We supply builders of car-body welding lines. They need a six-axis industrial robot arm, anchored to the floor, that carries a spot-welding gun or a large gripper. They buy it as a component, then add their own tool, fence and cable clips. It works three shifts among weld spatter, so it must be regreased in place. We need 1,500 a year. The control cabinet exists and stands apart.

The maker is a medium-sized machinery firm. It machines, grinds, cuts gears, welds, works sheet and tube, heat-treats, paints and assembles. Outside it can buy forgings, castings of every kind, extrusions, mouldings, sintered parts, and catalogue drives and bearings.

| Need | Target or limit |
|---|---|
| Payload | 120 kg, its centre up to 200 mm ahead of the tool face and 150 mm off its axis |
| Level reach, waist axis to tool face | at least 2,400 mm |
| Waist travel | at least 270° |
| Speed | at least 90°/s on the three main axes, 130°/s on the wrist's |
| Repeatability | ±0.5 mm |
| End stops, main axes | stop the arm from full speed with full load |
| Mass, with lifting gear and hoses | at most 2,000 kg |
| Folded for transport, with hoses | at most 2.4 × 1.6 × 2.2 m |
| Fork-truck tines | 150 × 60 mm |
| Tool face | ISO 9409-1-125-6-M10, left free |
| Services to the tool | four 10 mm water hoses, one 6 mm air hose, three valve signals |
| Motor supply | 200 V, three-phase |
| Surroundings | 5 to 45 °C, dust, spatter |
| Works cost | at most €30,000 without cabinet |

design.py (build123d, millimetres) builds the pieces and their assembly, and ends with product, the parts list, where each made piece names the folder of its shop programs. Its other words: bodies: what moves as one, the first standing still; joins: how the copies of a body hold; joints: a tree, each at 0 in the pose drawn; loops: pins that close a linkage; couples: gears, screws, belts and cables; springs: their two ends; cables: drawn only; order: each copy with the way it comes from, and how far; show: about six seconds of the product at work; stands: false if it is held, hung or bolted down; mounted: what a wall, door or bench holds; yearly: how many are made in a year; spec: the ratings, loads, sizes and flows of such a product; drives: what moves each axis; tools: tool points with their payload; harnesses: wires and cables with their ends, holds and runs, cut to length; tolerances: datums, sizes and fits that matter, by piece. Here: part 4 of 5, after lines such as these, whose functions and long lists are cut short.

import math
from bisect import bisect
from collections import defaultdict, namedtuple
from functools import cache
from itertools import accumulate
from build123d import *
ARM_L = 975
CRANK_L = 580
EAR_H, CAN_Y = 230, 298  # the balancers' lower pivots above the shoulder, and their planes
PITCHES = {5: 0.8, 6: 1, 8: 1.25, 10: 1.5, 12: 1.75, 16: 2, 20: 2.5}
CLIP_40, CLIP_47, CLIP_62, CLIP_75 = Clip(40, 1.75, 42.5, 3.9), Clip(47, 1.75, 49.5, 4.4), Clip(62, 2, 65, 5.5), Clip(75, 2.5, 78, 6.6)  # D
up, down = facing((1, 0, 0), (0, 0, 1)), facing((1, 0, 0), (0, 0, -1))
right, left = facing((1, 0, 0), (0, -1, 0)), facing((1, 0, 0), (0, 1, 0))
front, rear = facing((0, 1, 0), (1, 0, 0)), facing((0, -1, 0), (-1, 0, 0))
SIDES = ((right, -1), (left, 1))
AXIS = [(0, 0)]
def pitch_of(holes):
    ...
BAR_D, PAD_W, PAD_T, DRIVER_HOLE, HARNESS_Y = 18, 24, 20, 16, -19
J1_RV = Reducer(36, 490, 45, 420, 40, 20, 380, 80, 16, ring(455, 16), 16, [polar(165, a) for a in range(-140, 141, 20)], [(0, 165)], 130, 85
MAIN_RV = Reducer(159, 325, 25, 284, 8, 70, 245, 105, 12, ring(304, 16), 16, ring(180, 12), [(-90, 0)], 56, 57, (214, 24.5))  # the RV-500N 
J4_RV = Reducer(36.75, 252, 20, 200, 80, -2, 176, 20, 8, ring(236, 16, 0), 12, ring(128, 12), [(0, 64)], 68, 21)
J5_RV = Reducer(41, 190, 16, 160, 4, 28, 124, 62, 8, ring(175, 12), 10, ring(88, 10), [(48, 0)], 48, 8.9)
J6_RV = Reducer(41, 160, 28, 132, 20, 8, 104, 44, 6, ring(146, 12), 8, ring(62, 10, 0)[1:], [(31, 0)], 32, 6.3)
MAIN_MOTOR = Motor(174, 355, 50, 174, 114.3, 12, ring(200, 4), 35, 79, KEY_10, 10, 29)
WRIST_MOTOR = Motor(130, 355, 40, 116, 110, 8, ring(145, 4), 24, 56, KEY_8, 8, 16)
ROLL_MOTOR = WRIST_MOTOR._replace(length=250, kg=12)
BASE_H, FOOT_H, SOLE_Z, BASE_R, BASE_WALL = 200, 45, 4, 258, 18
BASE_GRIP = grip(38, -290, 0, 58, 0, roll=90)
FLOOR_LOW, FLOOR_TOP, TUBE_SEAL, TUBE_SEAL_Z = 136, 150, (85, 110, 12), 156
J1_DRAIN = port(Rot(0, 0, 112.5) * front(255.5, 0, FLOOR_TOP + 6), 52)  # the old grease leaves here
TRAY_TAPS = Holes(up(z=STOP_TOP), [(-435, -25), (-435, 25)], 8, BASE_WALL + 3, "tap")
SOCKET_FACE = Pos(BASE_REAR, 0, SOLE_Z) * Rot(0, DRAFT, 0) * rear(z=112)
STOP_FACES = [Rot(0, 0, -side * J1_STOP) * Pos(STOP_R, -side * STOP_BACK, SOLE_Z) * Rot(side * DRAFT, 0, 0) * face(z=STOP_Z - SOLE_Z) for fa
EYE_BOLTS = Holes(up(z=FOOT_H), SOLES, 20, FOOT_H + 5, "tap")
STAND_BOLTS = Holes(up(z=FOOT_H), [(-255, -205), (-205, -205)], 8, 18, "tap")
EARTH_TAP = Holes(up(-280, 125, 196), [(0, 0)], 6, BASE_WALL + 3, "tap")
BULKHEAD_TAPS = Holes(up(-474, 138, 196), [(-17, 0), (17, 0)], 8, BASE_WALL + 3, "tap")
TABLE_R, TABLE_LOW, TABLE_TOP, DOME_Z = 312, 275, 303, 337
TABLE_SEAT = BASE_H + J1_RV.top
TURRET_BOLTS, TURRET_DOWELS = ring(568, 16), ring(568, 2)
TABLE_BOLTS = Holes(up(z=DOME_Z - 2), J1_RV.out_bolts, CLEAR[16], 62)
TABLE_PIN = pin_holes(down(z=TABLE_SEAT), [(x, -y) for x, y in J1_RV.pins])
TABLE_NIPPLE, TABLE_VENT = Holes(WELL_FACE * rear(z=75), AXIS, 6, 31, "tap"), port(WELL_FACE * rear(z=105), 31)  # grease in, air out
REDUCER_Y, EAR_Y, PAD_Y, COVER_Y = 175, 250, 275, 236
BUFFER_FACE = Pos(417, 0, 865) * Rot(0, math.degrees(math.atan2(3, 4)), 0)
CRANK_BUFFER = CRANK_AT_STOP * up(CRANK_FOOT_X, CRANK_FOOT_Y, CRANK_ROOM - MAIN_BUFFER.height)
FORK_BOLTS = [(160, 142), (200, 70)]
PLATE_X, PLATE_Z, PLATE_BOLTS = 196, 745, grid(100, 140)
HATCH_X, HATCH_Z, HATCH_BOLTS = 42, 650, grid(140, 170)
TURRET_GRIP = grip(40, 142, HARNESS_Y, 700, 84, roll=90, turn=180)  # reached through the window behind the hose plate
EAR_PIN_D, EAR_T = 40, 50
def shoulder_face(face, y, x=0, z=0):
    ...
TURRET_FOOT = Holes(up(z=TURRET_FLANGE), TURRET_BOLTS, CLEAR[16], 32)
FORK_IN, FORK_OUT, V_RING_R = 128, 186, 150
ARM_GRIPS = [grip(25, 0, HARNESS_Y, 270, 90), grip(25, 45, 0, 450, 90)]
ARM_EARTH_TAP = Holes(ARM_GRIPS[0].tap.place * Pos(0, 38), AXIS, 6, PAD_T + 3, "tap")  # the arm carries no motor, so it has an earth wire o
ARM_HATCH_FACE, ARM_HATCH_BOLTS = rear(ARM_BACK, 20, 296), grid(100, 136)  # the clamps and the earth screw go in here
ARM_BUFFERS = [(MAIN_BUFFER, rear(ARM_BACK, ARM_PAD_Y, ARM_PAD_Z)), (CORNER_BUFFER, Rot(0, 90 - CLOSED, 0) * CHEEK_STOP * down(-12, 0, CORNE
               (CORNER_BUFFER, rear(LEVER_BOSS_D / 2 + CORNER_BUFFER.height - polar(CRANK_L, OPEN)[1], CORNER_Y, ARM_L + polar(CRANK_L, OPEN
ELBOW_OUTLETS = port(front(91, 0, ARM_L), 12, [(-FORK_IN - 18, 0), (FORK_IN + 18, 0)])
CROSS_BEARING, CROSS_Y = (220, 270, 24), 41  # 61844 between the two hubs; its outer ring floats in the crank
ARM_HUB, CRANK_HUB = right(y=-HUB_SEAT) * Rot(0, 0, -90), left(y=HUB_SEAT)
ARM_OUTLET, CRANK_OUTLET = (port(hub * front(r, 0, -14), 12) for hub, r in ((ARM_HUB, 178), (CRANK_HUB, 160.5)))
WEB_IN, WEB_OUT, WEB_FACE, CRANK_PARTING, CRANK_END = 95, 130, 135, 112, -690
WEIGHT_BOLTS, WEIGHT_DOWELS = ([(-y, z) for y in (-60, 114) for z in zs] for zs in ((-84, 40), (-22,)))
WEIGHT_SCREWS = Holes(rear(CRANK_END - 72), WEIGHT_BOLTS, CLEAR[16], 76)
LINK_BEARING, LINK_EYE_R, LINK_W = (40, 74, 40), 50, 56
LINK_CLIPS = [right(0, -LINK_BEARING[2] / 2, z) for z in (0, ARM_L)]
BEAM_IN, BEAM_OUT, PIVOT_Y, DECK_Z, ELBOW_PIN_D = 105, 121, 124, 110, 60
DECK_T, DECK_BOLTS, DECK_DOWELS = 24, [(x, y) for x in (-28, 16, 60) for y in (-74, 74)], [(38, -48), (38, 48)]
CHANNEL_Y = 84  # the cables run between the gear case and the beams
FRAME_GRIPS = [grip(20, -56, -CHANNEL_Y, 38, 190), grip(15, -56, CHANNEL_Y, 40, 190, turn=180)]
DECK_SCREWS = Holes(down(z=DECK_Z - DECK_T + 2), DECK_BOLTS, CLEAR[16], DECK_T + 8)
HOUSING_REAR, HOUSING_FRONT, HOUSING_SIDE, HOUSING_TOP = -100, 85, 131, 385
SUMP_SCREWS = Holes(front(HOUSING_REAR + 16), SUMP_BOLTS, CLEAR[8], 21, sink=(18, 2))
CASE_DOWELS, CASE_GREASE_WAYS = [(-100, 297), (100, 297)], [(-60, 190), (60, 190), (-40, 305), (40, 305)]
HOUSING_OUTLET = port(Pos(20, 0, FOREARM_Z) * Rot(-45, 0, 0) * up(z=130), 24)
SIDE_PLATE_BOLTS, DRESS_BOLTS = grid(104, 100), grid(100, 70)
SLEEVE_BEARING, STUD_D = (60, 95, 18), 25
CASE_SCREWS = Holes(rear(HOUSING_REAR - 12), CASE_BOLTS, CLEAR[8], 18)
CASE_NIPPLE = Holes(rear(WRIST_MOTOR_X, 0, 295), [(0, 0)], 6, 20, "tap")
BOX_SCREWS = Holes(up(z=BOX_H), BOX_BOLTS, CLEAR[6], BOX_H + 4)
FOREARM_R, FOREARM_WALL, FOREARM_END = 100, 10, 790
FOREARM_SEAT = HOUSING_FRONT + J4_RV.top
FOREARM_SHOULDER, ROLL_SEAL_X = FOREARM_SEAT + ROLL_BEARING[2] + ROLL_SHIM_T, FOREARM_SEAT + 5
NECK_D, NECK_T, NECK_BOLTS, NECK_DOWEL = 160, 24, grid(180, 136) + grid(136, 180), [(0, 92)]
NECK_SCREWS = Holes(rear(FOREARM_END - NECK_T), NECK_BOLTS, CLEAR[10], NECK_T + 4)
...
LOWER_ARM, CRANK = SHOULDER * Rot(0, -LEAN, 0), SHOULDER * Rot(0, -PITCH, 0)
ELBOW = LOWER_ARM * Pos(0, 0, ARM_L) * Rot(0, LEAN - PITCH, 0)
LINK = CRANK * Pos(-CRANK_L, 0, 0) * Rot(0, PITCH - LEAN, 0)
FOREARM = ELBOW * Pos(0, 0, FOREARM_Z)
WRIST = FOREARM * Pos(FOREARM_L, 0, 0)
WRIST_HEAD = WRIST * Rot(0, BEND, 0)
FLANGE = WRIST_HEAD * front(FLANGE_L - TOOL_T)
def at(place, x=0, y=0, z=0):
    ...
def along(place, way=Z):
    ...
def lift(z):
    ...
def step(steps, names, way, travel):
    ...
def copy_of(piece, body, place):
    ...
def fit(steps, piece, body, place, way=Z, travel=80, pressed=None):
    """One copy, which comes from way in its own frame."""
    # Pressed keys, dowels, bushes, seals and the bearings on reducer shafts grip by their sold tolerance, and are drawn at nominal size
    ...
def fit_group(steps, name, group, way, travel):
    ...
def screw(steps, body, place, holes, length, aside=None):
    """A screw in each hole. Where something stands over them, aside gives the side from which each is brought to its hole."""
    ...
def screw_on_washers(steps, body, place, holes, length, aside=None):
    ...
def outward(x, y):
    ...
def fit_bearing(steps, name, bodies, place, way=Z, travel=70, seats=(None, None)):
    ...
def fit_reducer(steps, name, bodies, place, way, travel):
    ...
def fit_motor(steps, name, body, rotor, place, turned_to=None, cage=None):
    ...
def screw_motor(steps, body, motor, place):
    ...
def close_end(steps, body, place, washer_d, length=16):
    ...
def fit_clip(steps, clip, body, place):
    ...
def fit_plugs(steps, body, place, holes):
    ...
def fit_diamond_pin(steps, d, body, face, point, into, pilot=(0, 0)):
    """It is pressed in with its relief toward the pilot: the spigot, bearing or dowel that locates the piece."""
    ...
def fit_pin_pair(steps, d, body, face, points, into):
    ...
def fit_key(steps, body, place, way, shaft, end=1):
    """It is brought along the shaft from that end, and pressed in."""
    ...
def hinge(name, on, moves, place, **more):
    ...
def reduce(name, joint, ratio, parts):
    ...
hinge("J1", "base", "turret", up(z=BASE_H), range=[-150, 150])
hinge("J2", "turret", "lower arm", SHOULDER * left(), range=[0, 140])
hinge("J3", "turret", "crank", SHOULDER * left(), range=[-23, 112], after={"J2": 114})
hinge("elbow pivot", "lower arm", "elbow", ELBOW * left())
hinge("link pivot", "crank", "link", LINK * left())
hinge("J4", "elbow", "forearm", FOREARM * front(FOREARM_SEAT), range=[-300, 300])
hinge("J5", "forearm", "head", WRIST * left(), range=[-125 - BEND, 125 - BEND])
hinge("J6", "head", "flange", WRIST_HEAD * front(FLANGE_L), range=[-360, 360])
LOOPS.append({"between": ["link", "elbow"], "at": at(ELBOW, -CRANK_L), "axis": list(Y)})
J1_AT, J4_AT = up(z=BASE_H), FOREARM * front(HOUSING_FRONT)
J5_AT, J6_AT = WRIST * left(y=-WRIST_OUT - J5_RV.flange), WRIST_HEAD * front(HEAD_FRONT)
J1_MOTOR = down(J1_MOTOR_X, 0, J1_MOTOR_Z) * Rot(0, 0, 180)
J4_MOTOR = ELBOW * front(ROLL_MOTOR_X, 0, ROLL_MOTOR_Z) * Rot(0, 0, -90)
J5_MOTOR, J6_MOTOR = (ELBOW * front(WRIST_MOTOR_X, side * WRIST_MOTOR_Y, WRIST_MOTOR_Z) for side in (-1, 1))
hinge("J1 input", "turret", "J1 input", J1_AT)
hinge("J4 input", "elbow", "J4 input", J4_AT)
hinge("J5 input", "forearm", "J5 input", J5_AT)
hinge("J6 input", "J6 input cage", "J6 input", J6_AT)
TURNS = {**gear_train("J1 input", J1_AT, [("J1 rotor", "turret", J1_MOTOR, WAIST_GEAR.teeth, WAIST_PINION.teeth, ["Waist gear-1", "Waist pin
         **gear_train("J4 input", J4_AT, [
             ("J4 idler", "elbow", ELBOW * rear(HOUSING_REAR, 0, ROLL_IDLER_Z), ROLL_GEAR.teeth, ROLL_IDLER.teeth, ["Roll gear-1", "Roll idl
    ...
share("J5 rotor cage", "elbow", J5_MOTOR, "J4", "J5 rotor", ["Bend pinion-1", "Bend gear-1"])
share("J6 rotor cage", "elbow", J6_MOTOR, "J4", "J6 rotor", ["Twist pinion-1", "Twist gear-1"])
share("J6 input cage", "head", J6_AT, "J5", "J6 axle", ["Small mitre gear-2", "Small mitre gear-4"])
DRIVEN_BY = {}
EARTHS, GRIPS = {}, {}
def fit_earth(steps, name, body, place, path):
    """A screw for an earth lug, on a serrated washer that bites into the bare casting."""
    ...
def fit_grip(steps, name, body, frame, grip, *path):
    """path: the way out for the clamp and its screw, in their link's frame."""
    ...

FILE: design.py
def build_waist(steps):
    here = Location()
    fit(steps, "Base", "base", here)
    for point in EYE_BOLTS.points:
        fit(steps, "Eye bolt", "base", EYE_BOLTS.place * Pos(*point) * Rot(0, 0, 90), travel=40)
    fit_earth(steps, "earth", "base", EARTH_TAP.place * down(z=-BASE_WALL) * Rot(0, 0, 180), [[0, 0, -30], [-70, 0, -190]])
    fit(steps, "Tube seal", "base", down(z=TUBE_SEAL_Z), -Z, pressed="Base-1")
    fit_plugs(steps, "base", here, J1_DRAIN)
    for face in STOP_FACES:
        fit(steps, "Waist buffer", "base", face, travel=30)
    reducer = fit_reducer(steps, "J1", ("base", "turret", "J1 input"), J1_AT, Z, 200)
    reduce("J1 input", "J1", J1_RV.ratio, reducer)
    screw(steps, "base", J1_AT, case_holes(J1_RV), 50)
    fit(steps, "Table O-ring", "turret", up(z=TABLE_SEAT - O_GROOVE + O_RING[1] / 2), travel=50)
    fit(steps, "Waist gear", "J1 input", J1_AT * lift(88), pressed=reducer[2])
    table = []
    fit(table, "Table", "turret", here)
    # Its pins are pressed in on the bench, so no force goes through the reducer's bearings.
    fit_diamond_pin(table, 8, "turret", TABLE_PIN.place, *TABLE_PIN.points, "Table-1")
    fit_pin_pair(table, 12, "turret", up(z=TABLE_TOP), TURRET_DOWELS, "Table-1")
    fit(table, "Cable tube", "turret", lift(DOME_Z), travel=200, pressed="Table-1")
    for end in (up(z=DOME_Z + CABLE_TUBE.inside[0][1]), down(z=DOME_Z + CABLE_TUBE.start)):
        fit(table, "Edge guard", "turret", end, travel=30, pressed="Cable tube-1")
    fit(table, "Grease nipple", "turret", TABLE_NIPPLE.place, travel=20)
    fit_plugs(table, "turret", here, TABLE_VENT)
    fit_group(steps, "table", table, Z, 250)
    screw(steps, "turret", here, TABLE_BOLTS, 80)
    fit(steps, "Turret", "turret", here, travel=200)
    screw(steps, "turret", here, TURRET_FOOT, 50, lambda x, y: (x, y, max(-x, 0)))
    fit(steps, "Buffer", "turret", BUFFER_FACE, travel=70)
    fit(steps, "Main buffer", "turret", CRANK_BUFFER, travel=140)
    for face, side in SIDES:
        ear = shoulder_face(face, side * EAR_Y, 0, EAR_H)
        fit(steps, "Ear pin", "turret", ear, pressed="Turret-1")
        steps.append({"put": [copy_of("Ear nut", "turret", ear * down(z=-EAR_T))], "path": [[0, -20 * side, 0], [0, 0, 100]]})
    drive = []
    DRIVEN_BY["J1"] = fit_motor(drive, "Main", "turret", "J1 rotor", J1_MOTOR, TURNS["J1 rotor"])
    (_, sunk), (_, floor), _ = WAIST_PINION.blank.inside
    pinion = TURNS["J1 rotor"] * down(z=MAIN_MOTOR.shaft_l + floor)
    fit(drive, "Waist pinion", "J1 rotor", pinion, -Z, 90)
    screw(drive, "J1 rotor", pinion * down(), clear(10, AXIS, -sunk), 70)
    fit_group(steps, "J1 drive", drive, Z, 200)
    screw_motor(steps, "turret", MAIN_MOTOR, J1_MOTOR)


MAIN_MOTORS = {"J1": J1_MOTOR}

def build_shoulder(steps):
    hubs = []
    fit(hubs, "Lower arm", "lower arm", LOWER_ARM)
    for size, face in ARM_BUFFERS:
        fit(hubs, "Corner buffer" if size.cap else "Main buffer", "lower arm", LOWER_ARM * face, travel=30)
    fit_earth(hubs, "arm earth", "lower arm", LOWER_ARM * ARM_EARTH_TAP.place, [list(along(LOWER_ARM, -X) * 200)])
    fit_plugs(hubs, "lower arm", LOWER_ARM, ARM_OUTLET)
    fit_plugs(hubs, "lower arm", LOWER_ARM, ELBOW_OUTLETS)
    fit_diamond_pin(hubs, 8, "lower arm", LOWER_ARM * ARM_HUB, *MAIN_RV.pins, "Lower arm-1")
    fit(hubs, "Hub seal", "lower arm", SHOULDER * left(y=CROSS_Y - 8), travel=150, pressed="Lower arm-1")
    fit_bearing(hubs, "Hub bearing", ("lower arm", "crank"), SHOULDER * left(y=CROSS_Y), travel=150, seats=("Lower arm-1", None))
    fit(hubs, "Crank", "crank", CRANK, Y, 300)
    fit_plugs(hubs, "crank", CRANK, CRANK_OUTLET)
    fit_diamond_pin(hubs, 8, "crank", CRANK * CRANK_HUB, *MAIN_RV.pins, "Crank-1")
    fit_group(steps, "arm and crank", hubs, Z, 600)
    for (face, side), joint, body, hub in zip(SIDES, ("J2", "J3"), ("lower arm", "crank"), (LOWER_ARM * ARM_HUB, CRANK * CRANK_HUB)):
        seat = shoulder_face(face, side * (REDUCER_Y + MAIN_RV.flange))
        reducer = fit_reducer(steps, "Main", ("turret", body, f"{joint} rotor"), seat * down(), -Z, 200)
        PLACES["Main reducer carrier"][-1] = carrier = hub * down(z=MAIN_RV.top)
        screw(steps, body, carrier, carrier_holes(MAIN_RV), 140)
        fit(steps, "Motor adapter", "turret", seat, travel=120)
        screw(steps, "turret", seat, ADAPTER_SCREWS, 70)
        fit(steps, "Grease nipple", "turret", seat * ADAPTER_NIPPLE.place, travel=20)
        fit_plugs(steps, "turret", seat, ADAPTER_VENT)
        drive, motor = [], seat * down(z=ADAPTER_H)
        DRIVEN_BY[joint] = fit_motor(drive, "Main", "turret", f"{joint} rotor", motor * Rot(0, 0, 90 - 90 * side), motor)
        MAIN_MOTORS[joint] = PLACES["Main motor frame"][-1]
        step(drive, reducer[2:3], along(motor), 90)
        screw(drive, f"{joint} rotor", seat * down(), clear(10, AXIS, DRAW_SCREW_Z), 70)
        fit_group(steps, f"{joint} drive", drive, along(seat), 180)
        screw_motor(steps, "turret", MAIN_MOTOR, motor)
        hinge(f"{joint} rotor", "turret", f"{joint} rotor", shoulder_face(left, side * REDUCER_Y))
        reduce(f"{joint} rotor", joint, MAIN_RV.ratio, reducer)


def pin_link(steps, body, frame):
    pin = frame * left(-CRANK_L, WEB_OUT)
    fit(steps, "Link pin", body, pin, travel=240)
    screw(steps, body, pin, LINK_PIN.holes[0], 25)
    fit(steps, "Link sleeve", body, frame * right(-CRANK_L, -LINK_BEARING[2] / 2), travel=120)
    fit(steps, "Lock nut", body, frame * right(-CRANK_L, LINK_NUT_Y), travel=50)


def fit_idler(steps, gear, body, on):
    place, idler = TURNS[body], []
    stud = fit(steps, "Idler stud", on, place, travel=30)
    wheel = fit(idler, gear, body, place * lift(STUD_L - IDLER_LIP))
    fit_bearing(idler, "Idler bearing", (on, body), place * lift(STUD_L), travel=30, seats=(stud, wheel))
    fit_clip(idler, CLIP_62, body, place * lift(STUD_END))
    fit_group(steps, body, idler, along(place), 60)
    close_end(steps, on, place * lift(STUD_END), 44, 65)


def fit_mitre(steps, size, body, shaft=None, washer=True):
    name, way, washer_d, face = ("Large", MITRE_A_KEYWAY, 39, MITRE_FLOOR) if size is MITRE_A else ("Small", MITRE_B_KEYWAY, 26, size[3])
    if shaft:
        fit_key(steps, body, TURNS[body], way, shaft, -1)
    fit(steps, f"{name} mitre gear", body, TURNS[body], -Z, 60 if shaft else 220, pressed=shaft if size is MITRE_A else None)
    if size is MITRE_A:
        fit(steps, "Set screw", body, TURNS[body] * front(way.floor + 12, 0, MITRE_SCREW_Z), travel=15)
    if washer:
        close_end(steps, body, TURNS[body] * down(z=face), washer_d)


def build_long_shafts(steps):
    shafts, outer, inner, seat = [], TURNS["J5 shaft"], TURNS["J6 shaft"], WRIST * rear(CROSS_X)
    housing = fit(shafts, "Large holder", "forearm", seat)
    fit_bearing(shafts, "Shaft bearing", ("J5 shaft", "forearm"), outer * lift(TRAIN_HUB - SHAFT_BEARING[2]), -Z, seats=("Bend stub-1", housing))
    fit(shafts, "Bearing spacer", "J5 shaft", outer * lift(MITRE_A[4] + SHAFT_BEARING[2]), -Z)
    fit_bearing(shafts, "Shaft bearing", ("J5 shaft", "forearm"), outer * lift(MITRE_A[4]), -Z, seats=("Bend stub-1", housing))
    fit_clip(shafts, CLIP_62, "forearm", seat * down(z=MITRE_A[4]))
    stub = fit(shafts, "Bend stub", "J5 shaft", outer, travel=100)
    fit_mitre(shafts, MITRE_A, "J5 shaft", stub, washer=False)
    fit_bearing(shafts, "Twist bearing", ("J6 shaft", "J5 shaft"), outer * lift(MITRE_B[4]), -Z, seats=(None, "Large mitre gear-1"))
    fit_clip(shafts, CLIP_40, "J5 shaft", outer * down(z=MITRE_B[4]))
    rear_half = []
    tube = fit(rear_half, "Bend shaft", "J5 shaft", outer, pressed=stub)
    fit(rear_half, "Shaft bush", "J5 shaft", outer * down(z=MIDDLE_BUSH_Z), travel=60, pressed=tube)
    fit_group(shafts, "rear half", rear_half, along(outer), 50)
    fit(shafts, "Twist shaft", "J6 shaft", inner, travel=1250)
    fit_mitre(shafts, MITRE_B, "J6 shaft", "Twist shaft-1")
    fit_bearing(shafts, "Needle bearing", ("J6 shaft", "J5 shaft"), inner * lift(TWIST_GEAR_Z - NEEDLE_RACE_L), seats=(None, tube))
    fit(shafts, "Large shim", "forearm", seat * lift(WRIST_OUT), -Z, 130)
    fit_group(steps, "long shafts", shafts, along(seat), 260)
    screw(steps, "forearm", seat, LARGE_HOLDER.holes[0], 20)


def build_head(steps):
    head = []
    fit(head, "Head", "head", WRIST_HEAD)
    fit_bearing(head, "Input bearing", ("J6 input", "head", "J6 input cage"), WRIST_HEAD * front(66), travel=120, seats=("J6 reducer input-1", "Head-1"))
    reduce("J6 input", "J6", J6_RV.ratio, fit_reducer(head, "J6", ("head", "flange", "J6 input"), J6_AT, Z, 160))
    screw(head, "head", J6_AT, case_holes(J6_RV), 35)
    fit_mitre(head, MITRE_B, "J6 input")
    fit_diamond_pin(head, 8, "flange", J6_AT * lift(J6_RV.top), *J6_RV.pins, "J6 reducer carrier-1")
    fit_diamond_pin(head, 8, "head", WRIST_HEAD * right(y=-HEAD_SEAT), *J5_RV.pins, "Head-1")
    for piece, body, place, holes, length in (("Tail cap", "head", WRIST_HEAD * rear(HEAD_TAIL), TAIL_CAP_SCREWS, 40),
                                              ("Tool flange", "flange", FLANGE, TOOL_FLANGE.holes[0], 20)):
        fit(head, piece, body, place, travel=30)
        screw(head, body, place, holes, length)
    for body, place, holes in (("head", WRIST_HEAD * rear(HEAD_TAIL), TAIL_CAP_PLUG), ("head", WRIST_HEAD, HEAD_INLET), ("flange", FLANGE, TOOL_PLUG)):
        fit_plugs(head, body, place, holes)
    fit_bearing(head, "Head bearing", ("forearm", "head"), WRIST * left(y=HEAD_BEARING_Y), seats=(None, "Head-1"))
    fit(head, "Head seal", "head", WRIST * left(y=HEAD_SEAL_Y), travel=30, pressed="Head-1")
    fit_group(steps, "head", head, along(WRIST, X), 300)
    reduce("J5 input", "J5", J5_RV.ratio, fit_reducer(steps, "J5", ("forearm", "head", "J5 input"), J5_AT, -Z, 100))
    PLACES["J5 reducer carrier"][-1] = carrier = WRIST_HEAD * WRIST.inverse() * J5_AT
    screw(steps, "forearm", J5_AT * down(), clear(8, J5_RV.bolts, 0), 30)
    screw(steps, "head", carrier, carrier_holes(J5_RV), 80)


def build_wrist(steps):
    fit(steps, "Wrist housing", "forearm", WRIST)
    build_long_shafts(steps)
    build_head(steps)
    for body, seat, size in (("J5 cross shaft", right(CROSS_X), MITRE_A), ("J6 cross shaft", left(CROSS_X), MITRE_B), ("J6 axle", left(), MITRE_B)):
        name, holder_name, holder_size, first = ("Bend", "Large", LARGE_HOLDER, MITRE_A[4]) if size is MITRE_A else ("Twist", "Small", SMALL_HOLDER, TWIST_FIRST)
        unit, place = [], TURNS[body]
        # No force goes through the balls: the first bearing is pressed to the lip by its outer ring, the shaft into it against an anvil
        # that passes the lip, and the second bearing with a sleeve that bears on both rings.
        housing = fit(unit, "Head holder" if body == "J6 axle" else f"{holder_name} holder", "forearm", WRIST * seat)
        race, _ = fit_bearing(unit, "Shaft bearing", (body, "forearm"), place * lift(TRAIN_HUB - SHAFT_BEARING[2]), -Z, 100, seats=(None, housing))
        shaft = fit(unit, f"{name} cross shaft", body, place, -Z, 130, pressed=race)
        fit_bearing(unit, "Shaft bearing", (body, "forearm"), place * lift(first), -Z, seats=(shaft, housing))
        fit_clip(unit, CLIP_62, "forearm", WRIST * seat * down(z=first))
        fit(unit, f"{holder_name} shim", "forearm", WRIST * seat * lift(WRIST_OUT), -Z, 130)
        fit_mitre(unit, size, body, shaft)
        fit_key(unit, body, place, TRAIN_KEYWAY, shaft)
        fit_group(steps, body, unit, along(place), 130)
        screw(steps, "forearm", WRIST * seat, holder_size.holes[0], 20)
        fit(steps, "Train gear", body, place * lift(TRAIN_HUB), travel=50)
        close_end(steps, body, place * lift(TRAIN_HIGH), 34)
    fit(steps, "Train gear", "J5 input", WRIST * right(y=-TRAIN_HUB), travel=50)
    close_end(steps, "J5 input", WRIST * right(y=-TRAIN_HIGH), 34)
    fit(steps, "Cover O-ring", "forearm", WRIST * left(y=WRIST_OUT + CORD_GROOVE[1] - COVER_CORD / 2))
    for (face, side), body, cover, holes, length in zip(SIDES, ("J5 idler", "J6 idler"), ("Bend cover", "Twist cover"), (BEND_COVER_SCREWS, TWIST_COVER_SCREWS), (70, 60)):
        fit_idler(steps, "Train idler", body, "forearm")
        fit(steps, cover, "forearm", WRIST * face(y=side * WRIST_OUT))
        screw(steps, "forearm", WRIST * face(y=side * WRIST_OUT), holes, length)
    fit_plugs(steps, "forearm", WRIST * right(y=-WRIST_OUT), GREASE_PLUGS)
    fit_plugs(steps, "forearm", WRIST * left(y=WRIST_OUT), TWIST_PLUGS)
    fit_plugs(steps, "forearm", WRIST, NECK_PLUG)


def build_upper_arm(steps):
    fit(steps, "Elbow housing", "elbow", ELBOW)
    fit_plugs(steps, "elbow", ELBOW, HOUSING_OUTLET)
    for face, points in ((rear(HOUSING_REAR), CASE_DOWELS), (down(z=DECK_Z), DECK_DOWELS)):
        fit_pin_pair(steps, 8, "elbow", ELBOW * face, points, "Elbow housing-1")
    forearm, wrist = [], []
    tube = fit(forearm, "Forearm", "forearm", FOREARM)
    fit(forearm, "Roll seal", "forearm", FOREARM * front(ROLL_SEAL_X), -Z, 30, pressed=tube)
    fit_diamond_pin(forearm, 8, "forearm", FOREARM * front(FOREARM_END), *NECK_DOWEL, tube)
    fit_diamond_pin(forearm, 8, "forearm", FOREARM * rear(FOREARM_SEAT), *J4_RV.pins, tube)
    fit(forearm, "Roll ring", "elbow", J4_AT, -Z)
    fit(forearm, "Roll shim", "forearm", FOREARM * rear(FOREARM_SHOULDER))
    fit_bearing(forearm, "Roll bearing", ("forearm", "elbow"), FOREARM * front(FOREARM_SEAT), -Z, seats=(tube, None))
    reducer = fit_reducer(forearm, "J4", ("elbow", "forearm", "J4 input"), J4_AT, -Z, 100)
    reduce("J4 input", "J4", J4_RV.ratio, reducer)
    screw(forearm, "forearm", J4_AT, carrier_holes(J4_RV), 120)
    fit_group(steps, "forearm", forearm, along(J4_AT), 260)
    screw(steps, "elbow", J4_AT, ROLL_RING.holes[0], 65, outward)
    back = FOREARM * rear(HOUSING_REAR)
    fit_bearing(steps, "Sleeve bearing", ("J4 input", "elbow"), back * lift(-SLEEVE_BEARING[2]), seats=(reducer[2], "Elbow housing-1"))
    fit(steps, "Roll gear", "J4 input", back * Rot(0, 0, 180), pressed=reducer[2])
    fit_idler(steps, "Roll idler", "J4 idler", "elbow")
    build_wrist(wrist)
    fit_group(steps, "wrist", wrist, along(WRIST, X), 1100)
    screw_on_washers(steps, "forearm", FOREARM, NECK_SCREWS, 50, outward)
    outer, inner = TURNS["J5 shaft"], TURNS["J6 shaft"]
    fit_bearing(steps, "Shaft bearing", ("J5 shaft", "J4 input"), outer * lift(BEND_GEAR_Z - SHAFT_BEARING[2]), travel=110)
    fit_key(steps, "J5 shaft", outer, BEND_GEAR_KEYWAY, "Bend shaft-1")
    fit(steps, "Bend gear", "J5 shaft", outer * lift(BEND_GEAR_Z), travel=90)
    fit(steps, "Shaft nut", "J5 shaft", outer * lift(BEND_NUT_Z))
    fit_key(steps, "J6 shaft", inner, TWIST_SHAFT_KEYWAYS[1], "Twist shaft-1")
    fit(steps, "Twist gear", "J6 shaft", inner * lift(TWIST_GEAR_Z))
    close_end(steps, "J6 shaft", inner * lift(TWIST_GEAR_Z + TWIST_GEAR.high), 26)
    fit(steps, "Gear case", "elbow", ELBOW, -X, 200)
    screw_on_washers(steps, "elbow", ELBOW, CASE_SCREWS, 30)
    screw_on_washers(steps, "elbow", ELBOW, SUMP_SCREWS, 35)
    fit(steps, "Grease nipple", "elbow", ELBOW * CASE_NIPPLE.place, travel=20)
    for joint, name, place, pinion, size, length in (("J4", "Roll", J4_MOTOR, "Roll", ROLL_PINION, 20), ("J5", "Wrist", J5_MOTOR, "Bend", BEND_PINION, 60),
                                                     ("J6", "Wrist", J6_MOTOR, "Twist", TWIST_PINION, 20)):
        drive, rotor = [], f"{joint} rotor"
        DRIVEN_BY[joint] = fit_motor(drive, name, "elbow", rotor, place, TURNS[rotor], f"{rotor} cage" if name == "Wrist" else None)
        fit(drive, f"{pinion} pinion", rotor, TURNS[rotor])
        close_end(drive, rotor, TURNS[rotor] * lift(size.high), 34, length)
        fit_group(steps, f"{joint} drive", drive, along(place, -Z), 140)
        screw_motor(steps, "elbow", WRIST_MOTOR, place)
    fit(steps, "Elbow frame", "elbow", ELBOW, -Z, 250)
    screw(steps, "elbow", ELBOW, DECK_SCREWS, 55)


def build_linkage(steps):
    link, upper_arm = [], []
    fit(link, "Link", "link", LINK)
    for k, (body, z) in enumerate((("crank", 0), ("elbow", ARM_L)), 1):
        fit_bearing(link, "Link bearing", (body, "link"), LINK * right(0, LINK_BEARING[2] / 2, z), seats=(f"Link pin-{k}", "Link-1"))
    for place in LINK_CLIPS:
        fit_clip(link, CLIP_75, "link", LINK * place)
    steps.append({"group": "link", "steps": link})
    step(steps, ["@link"], -X, 300)
    pin_link(steps, "crank", CRANK)
    fit_pin_pair(steps, 12, "crank", CRANK * rear(CRANK_END), WEIGHT_DOWELS, "Crank-1")
    fit(steps, "Counterweight", "crank", CRANK, -X, 400)
    screw(steps, "crank", CRANK, WEIGHT_SCREWS, 100)
    build_upper_arm(upper_arm)
    fit_group(steps, "upper arm", upper_arm, Z, 400)
    pin = fit(steps, "Elbow pin", "elbow", ELBOW * left(), travel=380, pressed="Elbow frame-1")
    for face, side in SIDES:
        fit(steps, "Elbow spacer", "elbow", ELBOW * face(y=side * PIVOT_Y))
        fit(steps, "Elbow seal", "lower arm", ELBOW * face(y=side * (FORK_IN + 14)) * down(), -Z, pressed="Lower arm-1")
        fit_bearing(steps, "Elbow bearing", ("elbow", "lower arm"), ELBOW * face(y=side * (PIVOT_Y + SPACER_L)), seats=(pin, "Lower arm-1"))
        cap = LOWER_ARM * face(0, side * FORK_OUT, ARM_L)
        fit(steps, "Elbow shim", "lower arm", cap * lift(-ELBOW_CAP_SPIGOT), travel=30)
        fit(steps, "Elbow cap", "lower arm", cap, travel=30)
        screw(steps, "lower arm", cap, ELBOW_CAP.holes[1], 20)
        fit(steps, "Grease nipple", "lower arm", cap * CAP_NIPPLE.place, travel=20)
    pin_link(steps, "elbow", ELBOW)
    box = ELBOW * right(-CRANK_L, -BEAM_OUT)
    fit(steps, "Terminal box", "elbow", box)
    screw(steps, "elbow", box, BOX_SCREWS, 70)


def build_balancer(steps, k, face, side):
    can, piston, unit = f"can {k}", f"rod {k}", []
    top, foot = Vector(at(ELBOW, y=side * CAN_Y)), Vector(at(SHOULDER, 0, side * CAN_Y, EAR_H))
    axis = Plane(top, Y, foot - top).location
    end = fit(unit, "Can foot", can, axis * lift(CAN_END - END_T))
    fit(unit, "Rod bush", can, axis * down(z=CAN_END - END_T - PISTON_BOSS), travel=40, pressed=end)
    tube = fit(unit, "Can tube", can, axis * lift(EYE_BACK + CAN_LID), -Z, 60)
    fit(unit, "Rod wiper", can, axis * down(z=CAN_END), -Z, 30, pressed=end)
    for name, coil in (("Outer spring", OUTER_SPRING), ("Inner spring", INNER_SPRING)):
        spring = fit(unit, name, can, axis * lift(SPRING_START + coil.seat), -Z, CAN_END)
        SPRINGS.append({"copy": spring, "from": [piston, at(axis, z=SPRING_START + coil.seat)], "to": [can, at(axis, z=SPRING_START + SPRING_L - coil.seat)]})
    plunger, stem = [], axis * down(z=EYE_SPAN - EYE_BACK)
    fit(plunger, "Balancer rod", piston, stem)
    fit(plunger, "Piston", piston, stem * lift(ROD_L))
    plunger.append({"put": [copy_of("Guide band", piston, stem * lift(ROD_L + BAND_Z))], "in_place": "opened"})
    fit(plunger, "Piston nut", piston, stem * lift(ROD_L + PISTON_T), travel=30)
    fit_group(unit, piston, plunger, along(axis, -Z), 900)
    head = fit(unit, "Can head", can, axis * lift(EYE_BACK), -Z, 40)
    JOINS.extend([[end, tube, "weld"], [head, tube, "weld"]])  # MIG, all round; the head while a press holds the springs
    fit(unit, "Grease nipple", can, axis * lift(EYE_BACK) * CAN_NIPPLE.place * Pos(*CAN_NIPPLE.points[0]), travel=20)
    fit(unit, "Rod nut", piston, stem, -Z, 45)
    eyes = [(Plane(point, toward - point, Y * side).location, body, pivot, pin)
            for point, toward, body, pivot, pin in ((top, foot, can, "lower arm", f"Elbow cap-{k}"), (foot, top, piston, "turret", f"Ear pin-{k}"))]
    for place, body, pivot, pin in eyes:
        eye = fit(unit, "Balancer eye", body, place, -X, 40)
        fit_bearing(unit, "Eye bearing", (pivot, body), place * lift(-EYE_BEARING[2] / 2), travel=50, seats=(pin, eye))
        fit_clip(unit, CLIP_47, body, place * lift(EYE_RING))
    fit_group(steps, f"balancer {k}", unit, Y * side, 120)
    for place, _, pivot, _ in eyes:
        close_end(steps, pivot, place * lift(EYE_BEARING[2] / 2), 34)
    hinge(can, "lower arm", can, Pos(top) * left())
    JOINTS.append({"name": piston, "type": "slide", "on": can, "moves": piston, "at": at(axis, z=CAN_END), "axis": list(along(axis)), "range": [ARM_L - EAR_H - EYE_SPAN, 0]})
    LOOPS.append({"between": [piston, "turret"], "at": list(foot), "axis": list(Y)})


def fit_plate(steps, piece, plate, body, place):
    fit(steps, piece, body, place, travel=30)
    screw(steps, body, place, clear(8, plate.holes[0][1], plate.thickness), 16 if plate.thickness < 8 else 20)


def fit_clamp(steps, piece, body, place, length=80, aside=None):
    fit(steps, piece, body, place, travel=30)
    screw(steps, body, place, CLAMP_SCREWS, length, aside)


def build_fork_pocket(steps, face, side):
    pocket, pads = [], shoulder_face(face, side * PAD_Y) * Rot(0, 0, 90 + 90 * side)
    deck = fit(pocket, "Fork deck", "turret", pads * right(0, POCKET_Z, FOOT_T))
    tube = fit(pocket, "Fork pocket", "turret", SHOULDER * Pos(POCKET_X, side * (PAD_Y + POCKET_OUT + POCKET[0] / 2), POCKET_Z + POCKET[1] / 2))
    JOINS.append([tube, deck, "weld"])  # MIG fillets
    for way in (-1, 1):
        foot = copy_of("Fork foot", "turret", pads if way > 0 else pads * lift(FOOT_T) * Rot(0, 180, 0))
        step(pocket, [foot], along(pads, -Z), 30)
        gusset = fit(pocket, "Fork gusset", "turret", pads * Plane((way * GUSSET_X + BRACKET_T / 2, POCKET_Z, FOOT_T), Z, -X).location, Y, 120)
        JOINS.extend([[foot, deck, "weld"], *([gusset, other, "weld"] for other in (deck, foot, tube))])
    fit_group(steps, f"fork pocket {len(PLACES['Fork pocket'])}", pocket, Y * side, 450)
    screw(steps, "turret", pads, clear(16, [(way * x, z) for x, z in FORK_BOLTS for way in (-1, 1)], FOOT_T), 40, lambda x, z: (0, 1, 0.8) if z > POCKET_Z else (x, 0))


BATTERY_FACE = left(PLATE_X, COVER_Y, PLATE_Z)
BATTERY = BATTERY_FACE * BATTERY_TAPS.place
SOCKETS = [SOCKET_FACE * Pos(x, 0, SOCKET_PLATE.thickness) for x in SOCKET_SPOTS]
DRESS = ELBOW * up(z=HOUSING_TOP)
JUNCTION = up(STAND_X, STAND_Y, STAND[1])
PLUGS = {}

def build_fittings(steps):
    fit_grip(steps, "base", "base", Location(), BASE_GRIP, (-30, 0, 45), (-300, 0, 0))
    fit_grip(steps, "waist", "turret", Location(), TURRET_GRIP, (45, 0, 30), (0, -350, 0))
    fit_grip(steps, "arm foot", "lower arm", LOWER_ARM, ARM_GRIPS[0], (-20, 16, 20), (-190, 0, 0), (0, -700, 200))
    fit_grip(steps, "arm middle", "lower arm", LOWER_ARM, ARM_GRIPS[1], (-65, -3, -160), (-190, 0, 0), (0, -700, 200))
    for name, grip in zip(("elbow right", "elbow left"), FRAME_GRIPS):
        fit_grip(steps, name, "elbow", ELBOW, grip, (-10, 0, -12), (0, 0, -100), (-500, 0, -300))
    for joint, motor in MAIN_MOTORS.items():
        for kind, piece, mouth in zip(("power", "coder"), ANGLE_PLUGS, motor_sockets(MAIN_MOTOR)):
            place, plug = motor * mouth * Rot(0, 0, -90 if joint == "J1" else 90), ANGLE_PLUGS[piece]
            PLUGS[joint, kind] = fit(steps, piece, "turret", place, travel=20), place * front(plug.reach, 0, plug.height)
    fit(steps, "Arm hatch", "lower arm", LOWER_ARM * ARM_HATCH_FACE, travel=8)
    screw(steps, "lower arm", LOWER_ARM * ARM_HATCH_FACE, clear(6, ARM_HATCH_BOLTS, ARM_HATCH.thickness), 16)
    fit_plate(steps, "Socket plate", SOCKET_PLATE, "base", SOCKET_FACE)
    for place in SOCKETS:
        fit(steps, "Base socket", "base", place, travel=30)
        screw(steps, "base", place, clear(5, SOCKET_BOLTS, 4), 10)
    fit_plate(steps, "Battery plate", BATTERY_PLATE, "turret", BATTERY_FACE)
    fit(steps, "Grommet", "turret", BATTERY_FACE * Pos(0, -GROMMET_Z), travel=20)
    fit(steps, "Battery box", "turret", BATTERY, travel=150)
    screw(steps, "turret", BATTERY, clear(5, BATTERY_BOLTS, 10), 16)
    fit_plate(steps, "Hatch", HATCH, "turret", right(HATCH_X, -COVER_Y, HATCH_Z))
    for piece, plate, body, place in (("Hose plate", HOSE_PLATE, "turret", right(PLATE_X, -COVER_Y, PLATE_Z)),
                                      ("Side plate", SIDE_PLATE, "elbow", FOREARM * right(0, -HOUSING_SIDE, -8))):
        fit_plate(steps, piece, plate, body, place)
        fit_clamp(steps, "Black clamp", body, place * plate.taps[0].place)
    fit_plate(steps, "Side plate", SIDE_PLATE, "elbow", FOREARM * left(0, HOUSING_SIDE, -8))
    for face, side in SIDES:
        build_fork_pocket(steps, face, side)
    carrier, hose_arm, stand = [], [], []
    plate = fit(carrier, "Dress plate", "elbow", DRESS)
    JOINS.append([fit(carrier, "Hose rail", "elbow", DRESS * Pos(0, RAIL_Y, DRESS_PLATE.thickness + RAIL_D / 2)), plate, "weld"])
    fit_group(steps, "dress carrier", carrier, along(DRESS), 80)
    screw(steps, "elbow", DRESS, clear(8, DRESS_BOLTS, DRESS_PLATE.thickness), 20)
    fit_clamp(steps, "Green clamp", "elbow", DRESS * DRESS_PLATE.taps[0].place)
    fit(steps, "Valve unit", "elbow", DRESS * DRESS_PLATE.taps[1].place)
    screw(steps, "elbow", DRESS * DRESS_PLATE.taps[1].place, clear(8, VALVE_BOLTS, 10), 20)
    collar = FLANGE * Rot(0, 0, -90) * lift(COLLAR_Z)
    bracket = collar * lift(-HOSE_ARM.thickness)
    JOINS.append([fit(hose_arm, "Hose collar", "flange", collar), "Tool flange-1", "clamp"])
    fit(hose_arm, "Hose arm", "flange", bracket, -Z, 30)
    screw(hose_arm, "flange", collar * down(), clear(8, HOSE_ARM_BOLTS, HOSE_ARM.thickness), 20)
    fit_clamp(hose_arm, "Green clamp", "flange", bracket * HOSE_ARM_TAPS.place)
    fit_group(steps, "hose arm", hose_arm, along(collar), 60)
    screw(steps, "flange", collar, PINCH_SCREW, 45)
    fit_plate(steps, "Bulkhead", BULKHEAD, "base", BULKHEAD_TAPS.place)
    for piece, holes in (("Water union", WATER_TAPS), ("Air union", AIR_TAP)):
        for point in holes.points:
            fit(steps, piece, "base", BULKHEAD_TAPS.place * holes.place * Pos(*point), travel=50)
    fit(steps, "Tray stay", "base", STAY_FOOT, travel=30)
    screw(steps, "base", STAY_FOOT, clear(8, TRAY_STAY.holes, TRAY_STAY.thickness), 20)
    for point in TRAY_TAPS.points:
        fit(steps, "Tray spacer", "base", TRAY_TAPS.place * Pos(*point), travel=30)
    fit(steps, "Hose tray", "base", lift(TRAY_Z), Vector(-0.6, 0.8, 0), 300)
    screw(steps, "base", lift(TRAY_Z), clear(8, TRAY_TAPS.points, TRAY_T), 35)
    fit_clamp(steps, "Hose clamp", "base", up(*TRAY_CLAMP, TRAY_Z + TRAY_T), 90, lambda x, y: (0, 1))  # a fork pocket lies above
    tab = STAND_BOLTS.place * Pos(-230, -205)
    tube = fit(stand, "Box stand", "base", JUNCTION * lift(-STAND[1] / 2))
    JOINS.append([fit(stand, "Stand tab", "base", tab, Y, 30), tube, "weld"])
    fit_group(steps, "box stand", stand, -Y, 200)
    screw(steps, "base", tab, clear(8, STAND_TAB.holes[0][1], STAND_TAB.thickness), 20)
    fit(steps, "Junction box", "base", JUNCTION, -Y, 250)
    screw(steps, "base", JUNCTION, JUNCTION_SCREWS, 120, lambda x, y: (0, -1))


build_waist(ORDER)
build_shoulder(ORDER)
build_linkage(ORDER)
for number, (face, side) in enumerate(SIDES, 1):
    build_balancer(ORDER, number, face, side)
build_fittings(ORDER)

# ---------------------------------------------------------------- wiring
# The controller stands in a cabinet of its own. Its stop buttons drop the servo contactor and the brake relay.
# Rail                            Source                  Base socket   Cable                 To
# 200 V, 3 phases, 30 A each      servo amplifiers 1-3    RM            four wires, 10 mm2    J1, J2, J3 motors
# 200 V, 3 phases, 9 A each       servo amplifiers 4-6    RM            four wires, 2.5 mm2   J4, J5, J6 motors
# 90 V DC, 0.4 A each             brake relay             RM            2x0.5                 six spring brakes
# 24 V DC, 0.1 A each             three outputs           RP            4x0.25                the gun's air valves
# 5 V DC, 0.3 A each; two pairs   axis board              RP            6x0.25 screened       six pulse coders
# 6 V DC, under 1 mA              battery box             -             2x0.25                six pulse coders
# Protective earth                the cabinet's earth bar RM            10 mm2                the base's earth screw
#                                                                       4 mm2                 the lower arm's earth screw
# Motor currents are those of the rated torques, at which each amplifier's overload trip is set. For under a second the main motors draw up to 75 A,
# the wrist motors 27 A. Each motor's frame, and the casting that it is screwed to, is earthed through the leading earth contact of its own plug.
# The motors have single wires, and nothing in the waist is over 6.1 across: that bears J1's twist of 250 degrees a metre, where thick cables would not.
ENDS, HOLDS, CABLES = {}, dict(GRIPS), []
WIRES = [["PE", "RM.PE", "earth.1", "10 mm2 green-yellow flex"], ["arm PE", "RM.PE7", "arm earth.1", "4 mm2 green-yellow flex"]]


def socket_end(name, on, by, mouth, **more):
    ENDS[name] = {"on": on, "by": by, "at": at(mouth), "out": list(along(mouth)), "row": list(along(mouth, X)), **more}


for number, (name, place) in enumerate(zip(("RM", "RP"), SOCKETS), 1):
    socket_end(name, f"Base socket-{number}", "heavy-duty 46", place * down(z=-14), amps=40, keyed="coding pins")
for name, (earth_screw, place) in EARTHS.items():
    ENDS[name] = {"on": earth_screw, "by": "ring M6", "at": at(place), "out": list(along(place, X)), "row": list(along(place))}
socket_end("battery", "Battery box-1", "Micro-Fit 2x6", BATTERY * down(z=-130))
for (joint, kind), (plug, place) in PLUGS.items():
    socket_end(f"{joint} {kind}", DRIVEN_BY[joint][0], "M40 6" if kind == "power" else "M23 8", place, drawn=plug,
               keyed="inserts differ", fitted_in_place=joint == "J3")  # J3's cables are threaded through the grommet first
for joint, motor, place in (("J4", ROLL_MOTOR, J4_MOTOR), ("J5", WRIST_MOTOR, J5_MOTOR), ("J6", WRIST_MOTOR, J6_MOTOR)):
    for kind, by, mouth in zip(("power", "coder"), ("M17 6", "M17 8"), motor_sockets(motor)):
        socket_end(f"{joint} {kind}", DRIVEN_BY[joint][0], by, place * mouth, keyed="inserts differ, and the lengths")

PHASES, BRAKE_CORES = [("U", "black"), ("V", "brown"), ("W", "grey")], [("+", "red"), ("-", "white")]
CODER_CORES = [("5V", "red"), ("0V", "black"), ("SD+", "green"), ("SD-", "yellow"), ("REQ+", "grey"), ("REQ-", "pink")]
BATTERY_CORES = [("6V", "red"), ("0VA", "black")]
for k, joint in enumerate(DRIVEN_BY):
    plug, (amps, mm2) = f"{joint} power", (30, 10) if joint in MAIN_MOTORS else (9, 2.5)
    cores = [(5 * k + n, pin, colour, amps) for n, (pin, colour) in enumerate(PHASES, 1)] + [(f"PE{k + 1}", "PE", "green-yellow", 0)]
    WIRES += [[f"{joint} {pin}", f"RM.{source}", f"{plug}.{pin}", f"{mm2} mm2 {colour} flex 600 V", load] for source, pin, colour, load in cores]
    CABLES.append({"kind": "2x0.5 robot cable", "from": "RM", "to": plug,
                   "cores": [[f"{joint} BK{pin}", str(5 * k + n), pin, colour, 0.4] for n, (pin, colour) in enumerate(BRAKE_CORES, 4)]})
    for kind, source, cores, first, loads in (("6x0.25 screened robot cable", "RP", CODER_CORES, 1, [0.3] * 2 + [0.02] * 4), ("2x0.25 robot cable", "battery", BATTERY_CORES, 7, [0.001] * 2)):
        CABLES.append({"kind": kind, "from": source, "to": f"{joint} coder",
                       "cores": [[f"{joint} {net}", str(k * len(cores) + n + 1), str(first + n), colour, load] for n, ((net, colour), load) in enumerate(zip(cores, loads))]})
VALVE = DRESS * DRESS_PLATE.taps[1].place
VALVE_CORES = [("valve 1", "brown", 0.1), ("valve 2", "white", 0.1), ("valve 0V", "blue", 0.3), ("valve 3", "black", 0.1)]
socket_end("valves", "Valve unit-1", "M12 4", VALVE * rear(-80, 16, 30), after="Valve unit-1")
CABLES.append({"kind": "4x0.25 robot cable", "from": "RP", "to": "valves", "cores": [[net, str(36 + n), str(n), *rest] for n, (net, *rest) in enumerate(VALVE_CORES, 1)]})
HOLDS["rail"] = {"tie": "Hose rail-1", "at": at(DRESS, -250, RAIL_Y + RAIL_D / 2 + 3.5, DRESS_PLATE.thickness + RAIL_D / 2), "along": list(along(DRESS, X)), "after": "@dress carrier"}
HOLDS["battery side"] = {"tie": "Battery box-1", "at": at(BATTERY, 45, -17, -112), "along": list(Y), "after": "Battery box-1"}  # keeps J3's cables below the crank

# Where each motor's cables part: the place, the heading, and the free lengths to the power and the coder plug.
FORKS = {"J1": ([-93, -47, 868], [-0.7, -0.7, 0], 175, 215), "J2": ([150, -360, 890], [1, -1, 0.1], 175, 155), "J3": ([205, 330, 830], [0.1, 1, 0.6], 195, 195),
         "J4": (at(ELBOW, -170, -CHANNEL_Y, 36), [-1, 0, 0], 135, 135), "J5": (at(ELBOW, -370, -80, 84), [-1, 0, 0], 135, 138), "J6": (at(ELBOW, -370, 80, 84), [-1, 0, 0], 138, 135)}
HOLDS.update({f"{joint} fork": {"at": place, "along": heading} for joint, (place, heading, *_) in FORKS.items()})
SLEEVED = [["RM", 230, "base"], ["RP", 230, "base"], ["battery", 290, [196, 50, 700], [160, 20, 620], [125, -5, 630], "waist"],
           ["waist", 370, [125, -15, 810], [20, -5, 865], "J1 fork"],
           ["waist", 790, [120, -20, 800], [-45, -12, 836], [-92, -70, 832], [-88, -190, 835], [-30, -285, 860], [70, -315, 880], "J2 fork"],
           ["waist", 225, [185, -8, 748], [232, 55, 745], "battery side", 245, [205, 205, 782], [196, 245, 791], "J3 fork"], ["arm foot", 195, "arm middle"],
           ["elbow right", 118, "J4 fork"], ["J4 fork", 212, "J5 fork"], ["elbow left", 328, at(ELBOW, -190, CHANNEL_Y, 36), "J6 fork"]]
# Across the joints the cables lie loose in a tough sleeve, which takes the rubbing: they twist along J1, and bend through the hub and round the elbow pin.
LOOSE = [["base", 925, [-130, 0, 45], [-30, 0, 90], [0, 0, 200], [0, 0, 340], [70, -10, 540], "waist"],
         ["waist", 650, [212, HARNESS_Y, 900], [190, HARNESS_Y, 1040], at(LOWER_ARM, 0, HARNESS_Y, 140), "arm foot"],
         *(["arm middle", length, at(LOWER_ARM, 90, side * 110, 720), at(LOWER_ARM, 85, side * 60, 870), at(ELBOW, 10, side * 50, 55), hold]
           for side, length, hold in ((-1, 720, "elbow right"), (1, 740, "elbow left")))]
TAILS = [[f"{joint} fork", length, f"{joint} {kind}"] for joint, fork in FORKS.items() for kind, length in zip(("power", "coder"), fork[2:])]
VALVE_LEAD = ["J6 fork", 590, at(ELBOW, -440, 110, 112), at(ELBOW, -450, 145, 190), at(ELBOW, -400, 60, 340), "rail", 265, "valves"]
RUNS = [{"via": run, "cover": "braid"} for run in SLEEVED + TAILS[::2]] + [{"via": run, "cover": "sleeve"} for run in LOOSE]
RUNS += [*TAILS[1::2], ["RM", 235, "earth"], ["arm foot", 130, at(LOWER_ARM, 5, 15, 325), "arm earth"], VALVE_LEAD]
HARNESSES = [{"name": "Robot harness", "after": "@upper arm", "ends": ENDS, "holds": HOLDS, "runs": RUNS, "cables": CABLES, "wires": WIRES}]

# The welding gun's dress pack: four cooling-water hoses and an air line, led in two conduits. The gun is off, so their ends hang free.
# The yellow conduit's loop is cut for the gun's job, and the controller's limits for J4 and J6 are set to suit it.
LOOP_CLAMP, TURRET_CLAMP, SIDE_CLAMP, TOP_CLAMP, TOOL_CLAMP = (place * front(z=CLAMP_H) for piece in ("Hose clamp", "Black clamp", "Green clamp") for place in PLACES[piece])
HOSE_COLOURS = ("black", "#b5262c", "#3f6f35", "#d06a2a")
# The clamp on the tray takes the pull off the barbs. From there the hoses are 2.3 m long, of which J1's left end takes up 2.1 m
WAIST_LOOP = [(-120, 625), (20, 620), (90, 515), (20, 405), (-130, 345), (-265, 250), (-340, 110), (-345, -40)]


def through(body, clamp, z, way=1, x=0, y=0):
    return [body, at(clamp, x, y, z), list(along(clamp) * way)]


def waist_hoses(union, d, gap, u=0, v=0):
    """From a barb to the tray's clamp; and on from there, side by side on the tray and up to the turret."""
    bends = [Vector(*point) for point in (TRAY_CLAMP, *WAIST_LOOP, (-280, -190))]
    lying = [here + Z.cross(after - before).normalized() * gap + Z * (TRAY_Z + TRAY_T + d / 2 + 1) for before, here, after in zip(bends, bends[1:], bends[2:])]
    x, y, z = at(union)
    return [[through("base", union, 8), ["base", [x, y + 40, z + 175 - gap]], ["base", [x + 30, 500, z + 200 - gap]], through("base", LOOP_CLAMP, -40, 1, u, v), through("base", LOOP_CLAMP, 0, 1, u, v)],
            [through("base", LOOP_CLAMP, 0, 1, u, v), through("base", LOOP_CLAMP, 40, 1, u, v), *(["base", list(point)] for point in lying), ["base", list(bends[-1] + Z * (405 - gap))],
             ["turret", [-112, -290, 445 - gap]], ["turret", [30 + gap / 2, -300, 555 - gap]], through("turret", TURRET_CLAMP, -40, 1, u, v)]]


CONDUITS = [{"d": CONDUIT_D, "finish": "black rubber",
             "through": [through("turret", TURRET_CLAMP, -40), through("turret", TURRET_CLAMP, 50), ["turret", [400, -305, 930]], ["turret", [485, -325, 1075]],
                         ["turret", [480, -335, 1235]], ["turret", [350, -345, 1355]], ["lower arm", [135, -390, 1420]], ["lower arm", [-100, -400, 1470]],
                         ["lower arm", [-350, -300, 1515]], through("elbow", SIDE_CLAMP, 70, -1), through("elbow", SIDE_CLAMP, -40, -1)]},
            {"d": CONDUIT_D, "finish": "#d9b52a rubber",
             "through": [through("elbow", TOP_CLAMP, -90), through("elbow", TOP_CLAMP, 200), ["elbow", [-20, -135, 1865]], ["elbow", [280, -140, 1892]],
                         ["forearm", [535, -170, 1882]], ["forearm", [675, -225, 1822]], ["forearm", [660, -275, 1718]], ["forearm", [500, -275, 1645]],
                         ["forearm", [335, -240, 1570]], ["forearm", [265, -115, 1480]], through("flange", TOOL_CLAMP, -90), through("flange", TOOL_CLAMP, 60)]}]
for k, (colour, (u, v)) in enumerate(zip(HOSE_COLOURS, HOSE_SPOTS)):
    gap = (k - 1.5) * (HOSE_D + 2)
    ways = [*waist_hoses(PLACES["Water union"][k], HOSE_D, gap, u, v),
            [through("elbow", SIDE_CLAMP, -40, -1, u, v), ["elbow", [-960, -185 + gap, 1730]], ["elbow", [-1075 + gap, -160 + gap, 1820]],
             ["elbow", [-985, -140 + gap, 1868 - gap / 2]], through("elbow", TOP_CLAMP, -90, 1, u, v)],
            [through("flange", TOOL_CLAMP, 60, 1, u, v), ["flange", [490 - v, u, 1030]], ["flange", [512 - v, u, 760]], ["flange", [535 - v, u, 490 - 100 * k], [0.05, 0, -1]]]]
    CONDUITS += [{"d": HOSE_D, "finish": f"{colour if way is not ways[-1] or k == 1 else 'black'} rubber", "through": way} for way in ways]
AIR_LINES = [*waist_hoses(PLACES["Air union"][0], AIR_D, 45),
             [through("elbow", SIDE_CLAMP, -40, -1), ["elbow", [-890, -215, 1750]], ["elbow", [-905, -70, 1825]], ["elbow", at(VALVE, -80, -14, 40), list(along(VALVE, X))]],
             [["elbow", at(VALVE, -80, 14, 62), list(along(VALVE, -X))], ["elbow", [-940, 0, 1848]], through("elbow", TOP_CLAMP, -90)],  # to the valves and on
             [through("flange", TOOL_CLAMP, 60), ["flange", [490, 0, 1030]], ["flange", [512, 0, 760], [0.08, 0, -1]]]]  # and out at the tool, amid the water hoses
CONDUITS += [{"d": AIR_D, "finish": "black rubber", "through": way} for way in AIR_LINES]


# ---------------------------------------------------------------- pieces
YELLOW, BLACK, GREY = "#e6c31e paint", "#1c1c1e paint", "#45474c paint"
IRON, DUCTILE, ALLOY, BAR_ALLOY = "cast iron", "ductile iron", "aluminium A356", "aluminium 6061-T6"
SHAFT_STEEL, C45, S355, S235 = "alloy steel 42CrMo4", "steel C45", "structural steel S355", "mild steel S235"
MADE = {(IRON, GREY): ["Base"],
        (IRON, YELLOW): ["Counterweight", "Motor adapter"],
        (DUCTILE, YELLOW): ["Table", "Turret", "Lower arm", "Crank", "Link", "Elbow frame"],
        (ALLOY, YELLOW): ["Elbow housing", "Gear case", "Terminal box", "Forearm", "Wrist housing", "Bend cover", "Twist cover"],
        (ALLOY, BLACK): ["Head", "Tail cap"],
        (BAR_ALLOY, "aluminium"): ["Large holder", "Small holder"],
        (SHAFT_STEEL, "ground steel"): ["Waist pinion", "Waist gear", "Roll pinion", "Roll idler", "Roll gear", "Bend pinion", "Bend gear", "Twist pinion", "Twist gear",
                                        "Train gear", "Train idler"],
        (SHAFT_STEEL, "bright steel"): ["Bend stub", "Bend shaft", "Twist shaft", "Bend cross shaft", "Twist cross shaft", "Elbow pin"],
        (SHAFT_STEEL, "blackened steel"): ["Elbow cap", "Ear pin", "Link pin"],
        (C45, "bright steel"): ["Bearing spacer", "Idler stud", "Elbow spacer", "Link sleeve", "Piston", "Cable tube", "Head holder"],
        (C45, "nickel"): ["Tool flange"],
        (C45, "blackened steel"): ["Balancer rod"],
        (C45, YELLOW): ["Balancer eye", "Roll ring"],
        (S355, YELLOW): ["Can tube", "Can head", "Can foot"],
        ("spring steel", "blackened steel"): ["Outer spring", "Inner spring"],
        ("steel DC01", "bright steel"): ["Large shim", "Small shim", "Roll shim"],
        (S235, YELLOW): ["Hatch", "Arm hatch", "Battery plate", "Hose plate", "Side plate"],
        (S355, GREY): ["Fork pocket", "Fork deck", "Fork foot", "Fork gusset", "Hose rail"],
        (S235, GREY): ["Socket plate", "Dress plate", "Hose arm", "Hose collar", "Bulkhead"],
        (S235, BLACK): ["Box stand", "Stand tab", "Hose tray", "Tray stay"]}
PIECES = {name: {"folder": name.lower().replace(" ", "_"), "material": material, "finish": finish} for (material, finish), names in MADE.items() for name in names}


def tapped(*tables):
    return [{"male": False, "d": holes.d, "pitch": pitch_of(holes), "from": at(holes.place, *point, -holes.sink[1]), "to": at(holes.place, *point, -holes.depth)}
            for holes in tables if holes.kind == "tap" for point in holes.points]


def thread(d, pitch, low, high, male=True):
    return [{"male": male, "d": d, "pitch": pitch, "from": [0, 0, low], "to": [0, 0, high]}]


def buy(name, what, finish, grams, material="steel", threads=()):
    PIECES[name] = {"bought": what, "material": material, "finish": finish, "grams": round(grams) or grams, **({"threads": threads} if threads else {})}


PIECES["Balancer eye"]["threads"] = tapped(EYE_TAP)
PIECES["Can head"]["threads"] = thread(20, PITCHES[20], STUD_IN, -5)
PIECES["Balancer rod"]["threads"] = thread(20, PITCHES[20], STUD_IN, ROD_THREAD) + thread(20, PITCHES[20], ROD_L + PISTON_T - 3, ROD_END)
# Screws are class 12.9. In cast aluminium they go about two diameters deep, and are tightened only as class 8.8: M6 9, M8 22, M10 44, M12 75 and M16 190 N m.
# Their thread locker, and the liquid gasket on the faces of each grease room, aren't drawn
PIECES.update({name: {"bought": "ISO4762 " + name.split()[1], "finish": "blackened steel"} for name in PLACES if name.startswith("Screw")})
PIECES.update({f"Washer M{d}": {"bought": f"ISO7089 M{d}", "finish": "blackened steel"} for d in WASHERS})
PIECES.update({"Dowel": {"bought": "ISO2338 12x36"}, "Small dowel": {"bought": "ISO2338 8x24"}, "Piston nut": {"bought": "ISO7040 M20"},
               "Rod nut": {"bought": "ISO4035 M20", "finish": YELLOW}, "Set screw": {"bought": "ISO4026 M6x6", "finish": "blackened steel"}})
RATED = {"J1": (3100, 20000), "Main": (4900, 11000), "J4": (1170, 0), "J5": (600, 2000), "J6": (410, 1660)}
for name, (rv, shaft, _) in INPUTS.items():
    (torque, tilting), per_mille = RATED[name], 36 if rv is MAIN_RV else 57
    what = f"cycloidal reducer, {rv.d} across, {rv.ratio} to 1, {torque} N m, " + (f"with main bearings, tilting {tilting} N m" if tilting else "built-in set")
    buy(f"{name} reducer case", what, "blackened steel", 270 * rv.kg)
    buy(f"{name} reducer carrier", what, "blackened steel", (727 - per_mille) * rv.kg, threads=tapped(carrier_holes(rv)))
    buy(f"{name} reducer input", what, "ground steel", per_mille * rv.kg, threads=tapped(*shaft.holes))
    buy(f"{name} reducer seal", what, "black rubber", 3 * rv.kg, "rubber NBR")
for name, rating in (("Main", "9.4 kW, 30 N m at 30 A, 3000 rpm"), ("Roll", "2.8 kW, 9 N m at 9 A, 3000 rpm"), ("Wrist", "2.6 kW, 10 N m at 9 A, 2500 rpm")):
    motor, what = MOTORS[name], f"AC servo motor 200 V, {rating}, with 90 V spring brake and absolute pulse coder"
    for part, finish, material, per_mille in (("frame", BLACK, "aluminium", 220), ("stator", "copper", "copper", 420), ("rotor", "ground steel", "steel", 230),
                                              ("bearing", "ground steel", "steel", 15), ("brake", "zinc steel", "steel", 100), ("coder", "green plastic", "FR4", 5),
                                              ("cap", "#e0364a plastic", "PBT-GF30", 10)):
        buy(f"{name} motor {part}", what, finish, per_mille * motor.kg, material, tapped(shaft_tap(motor)) if part == "rotor" else ())
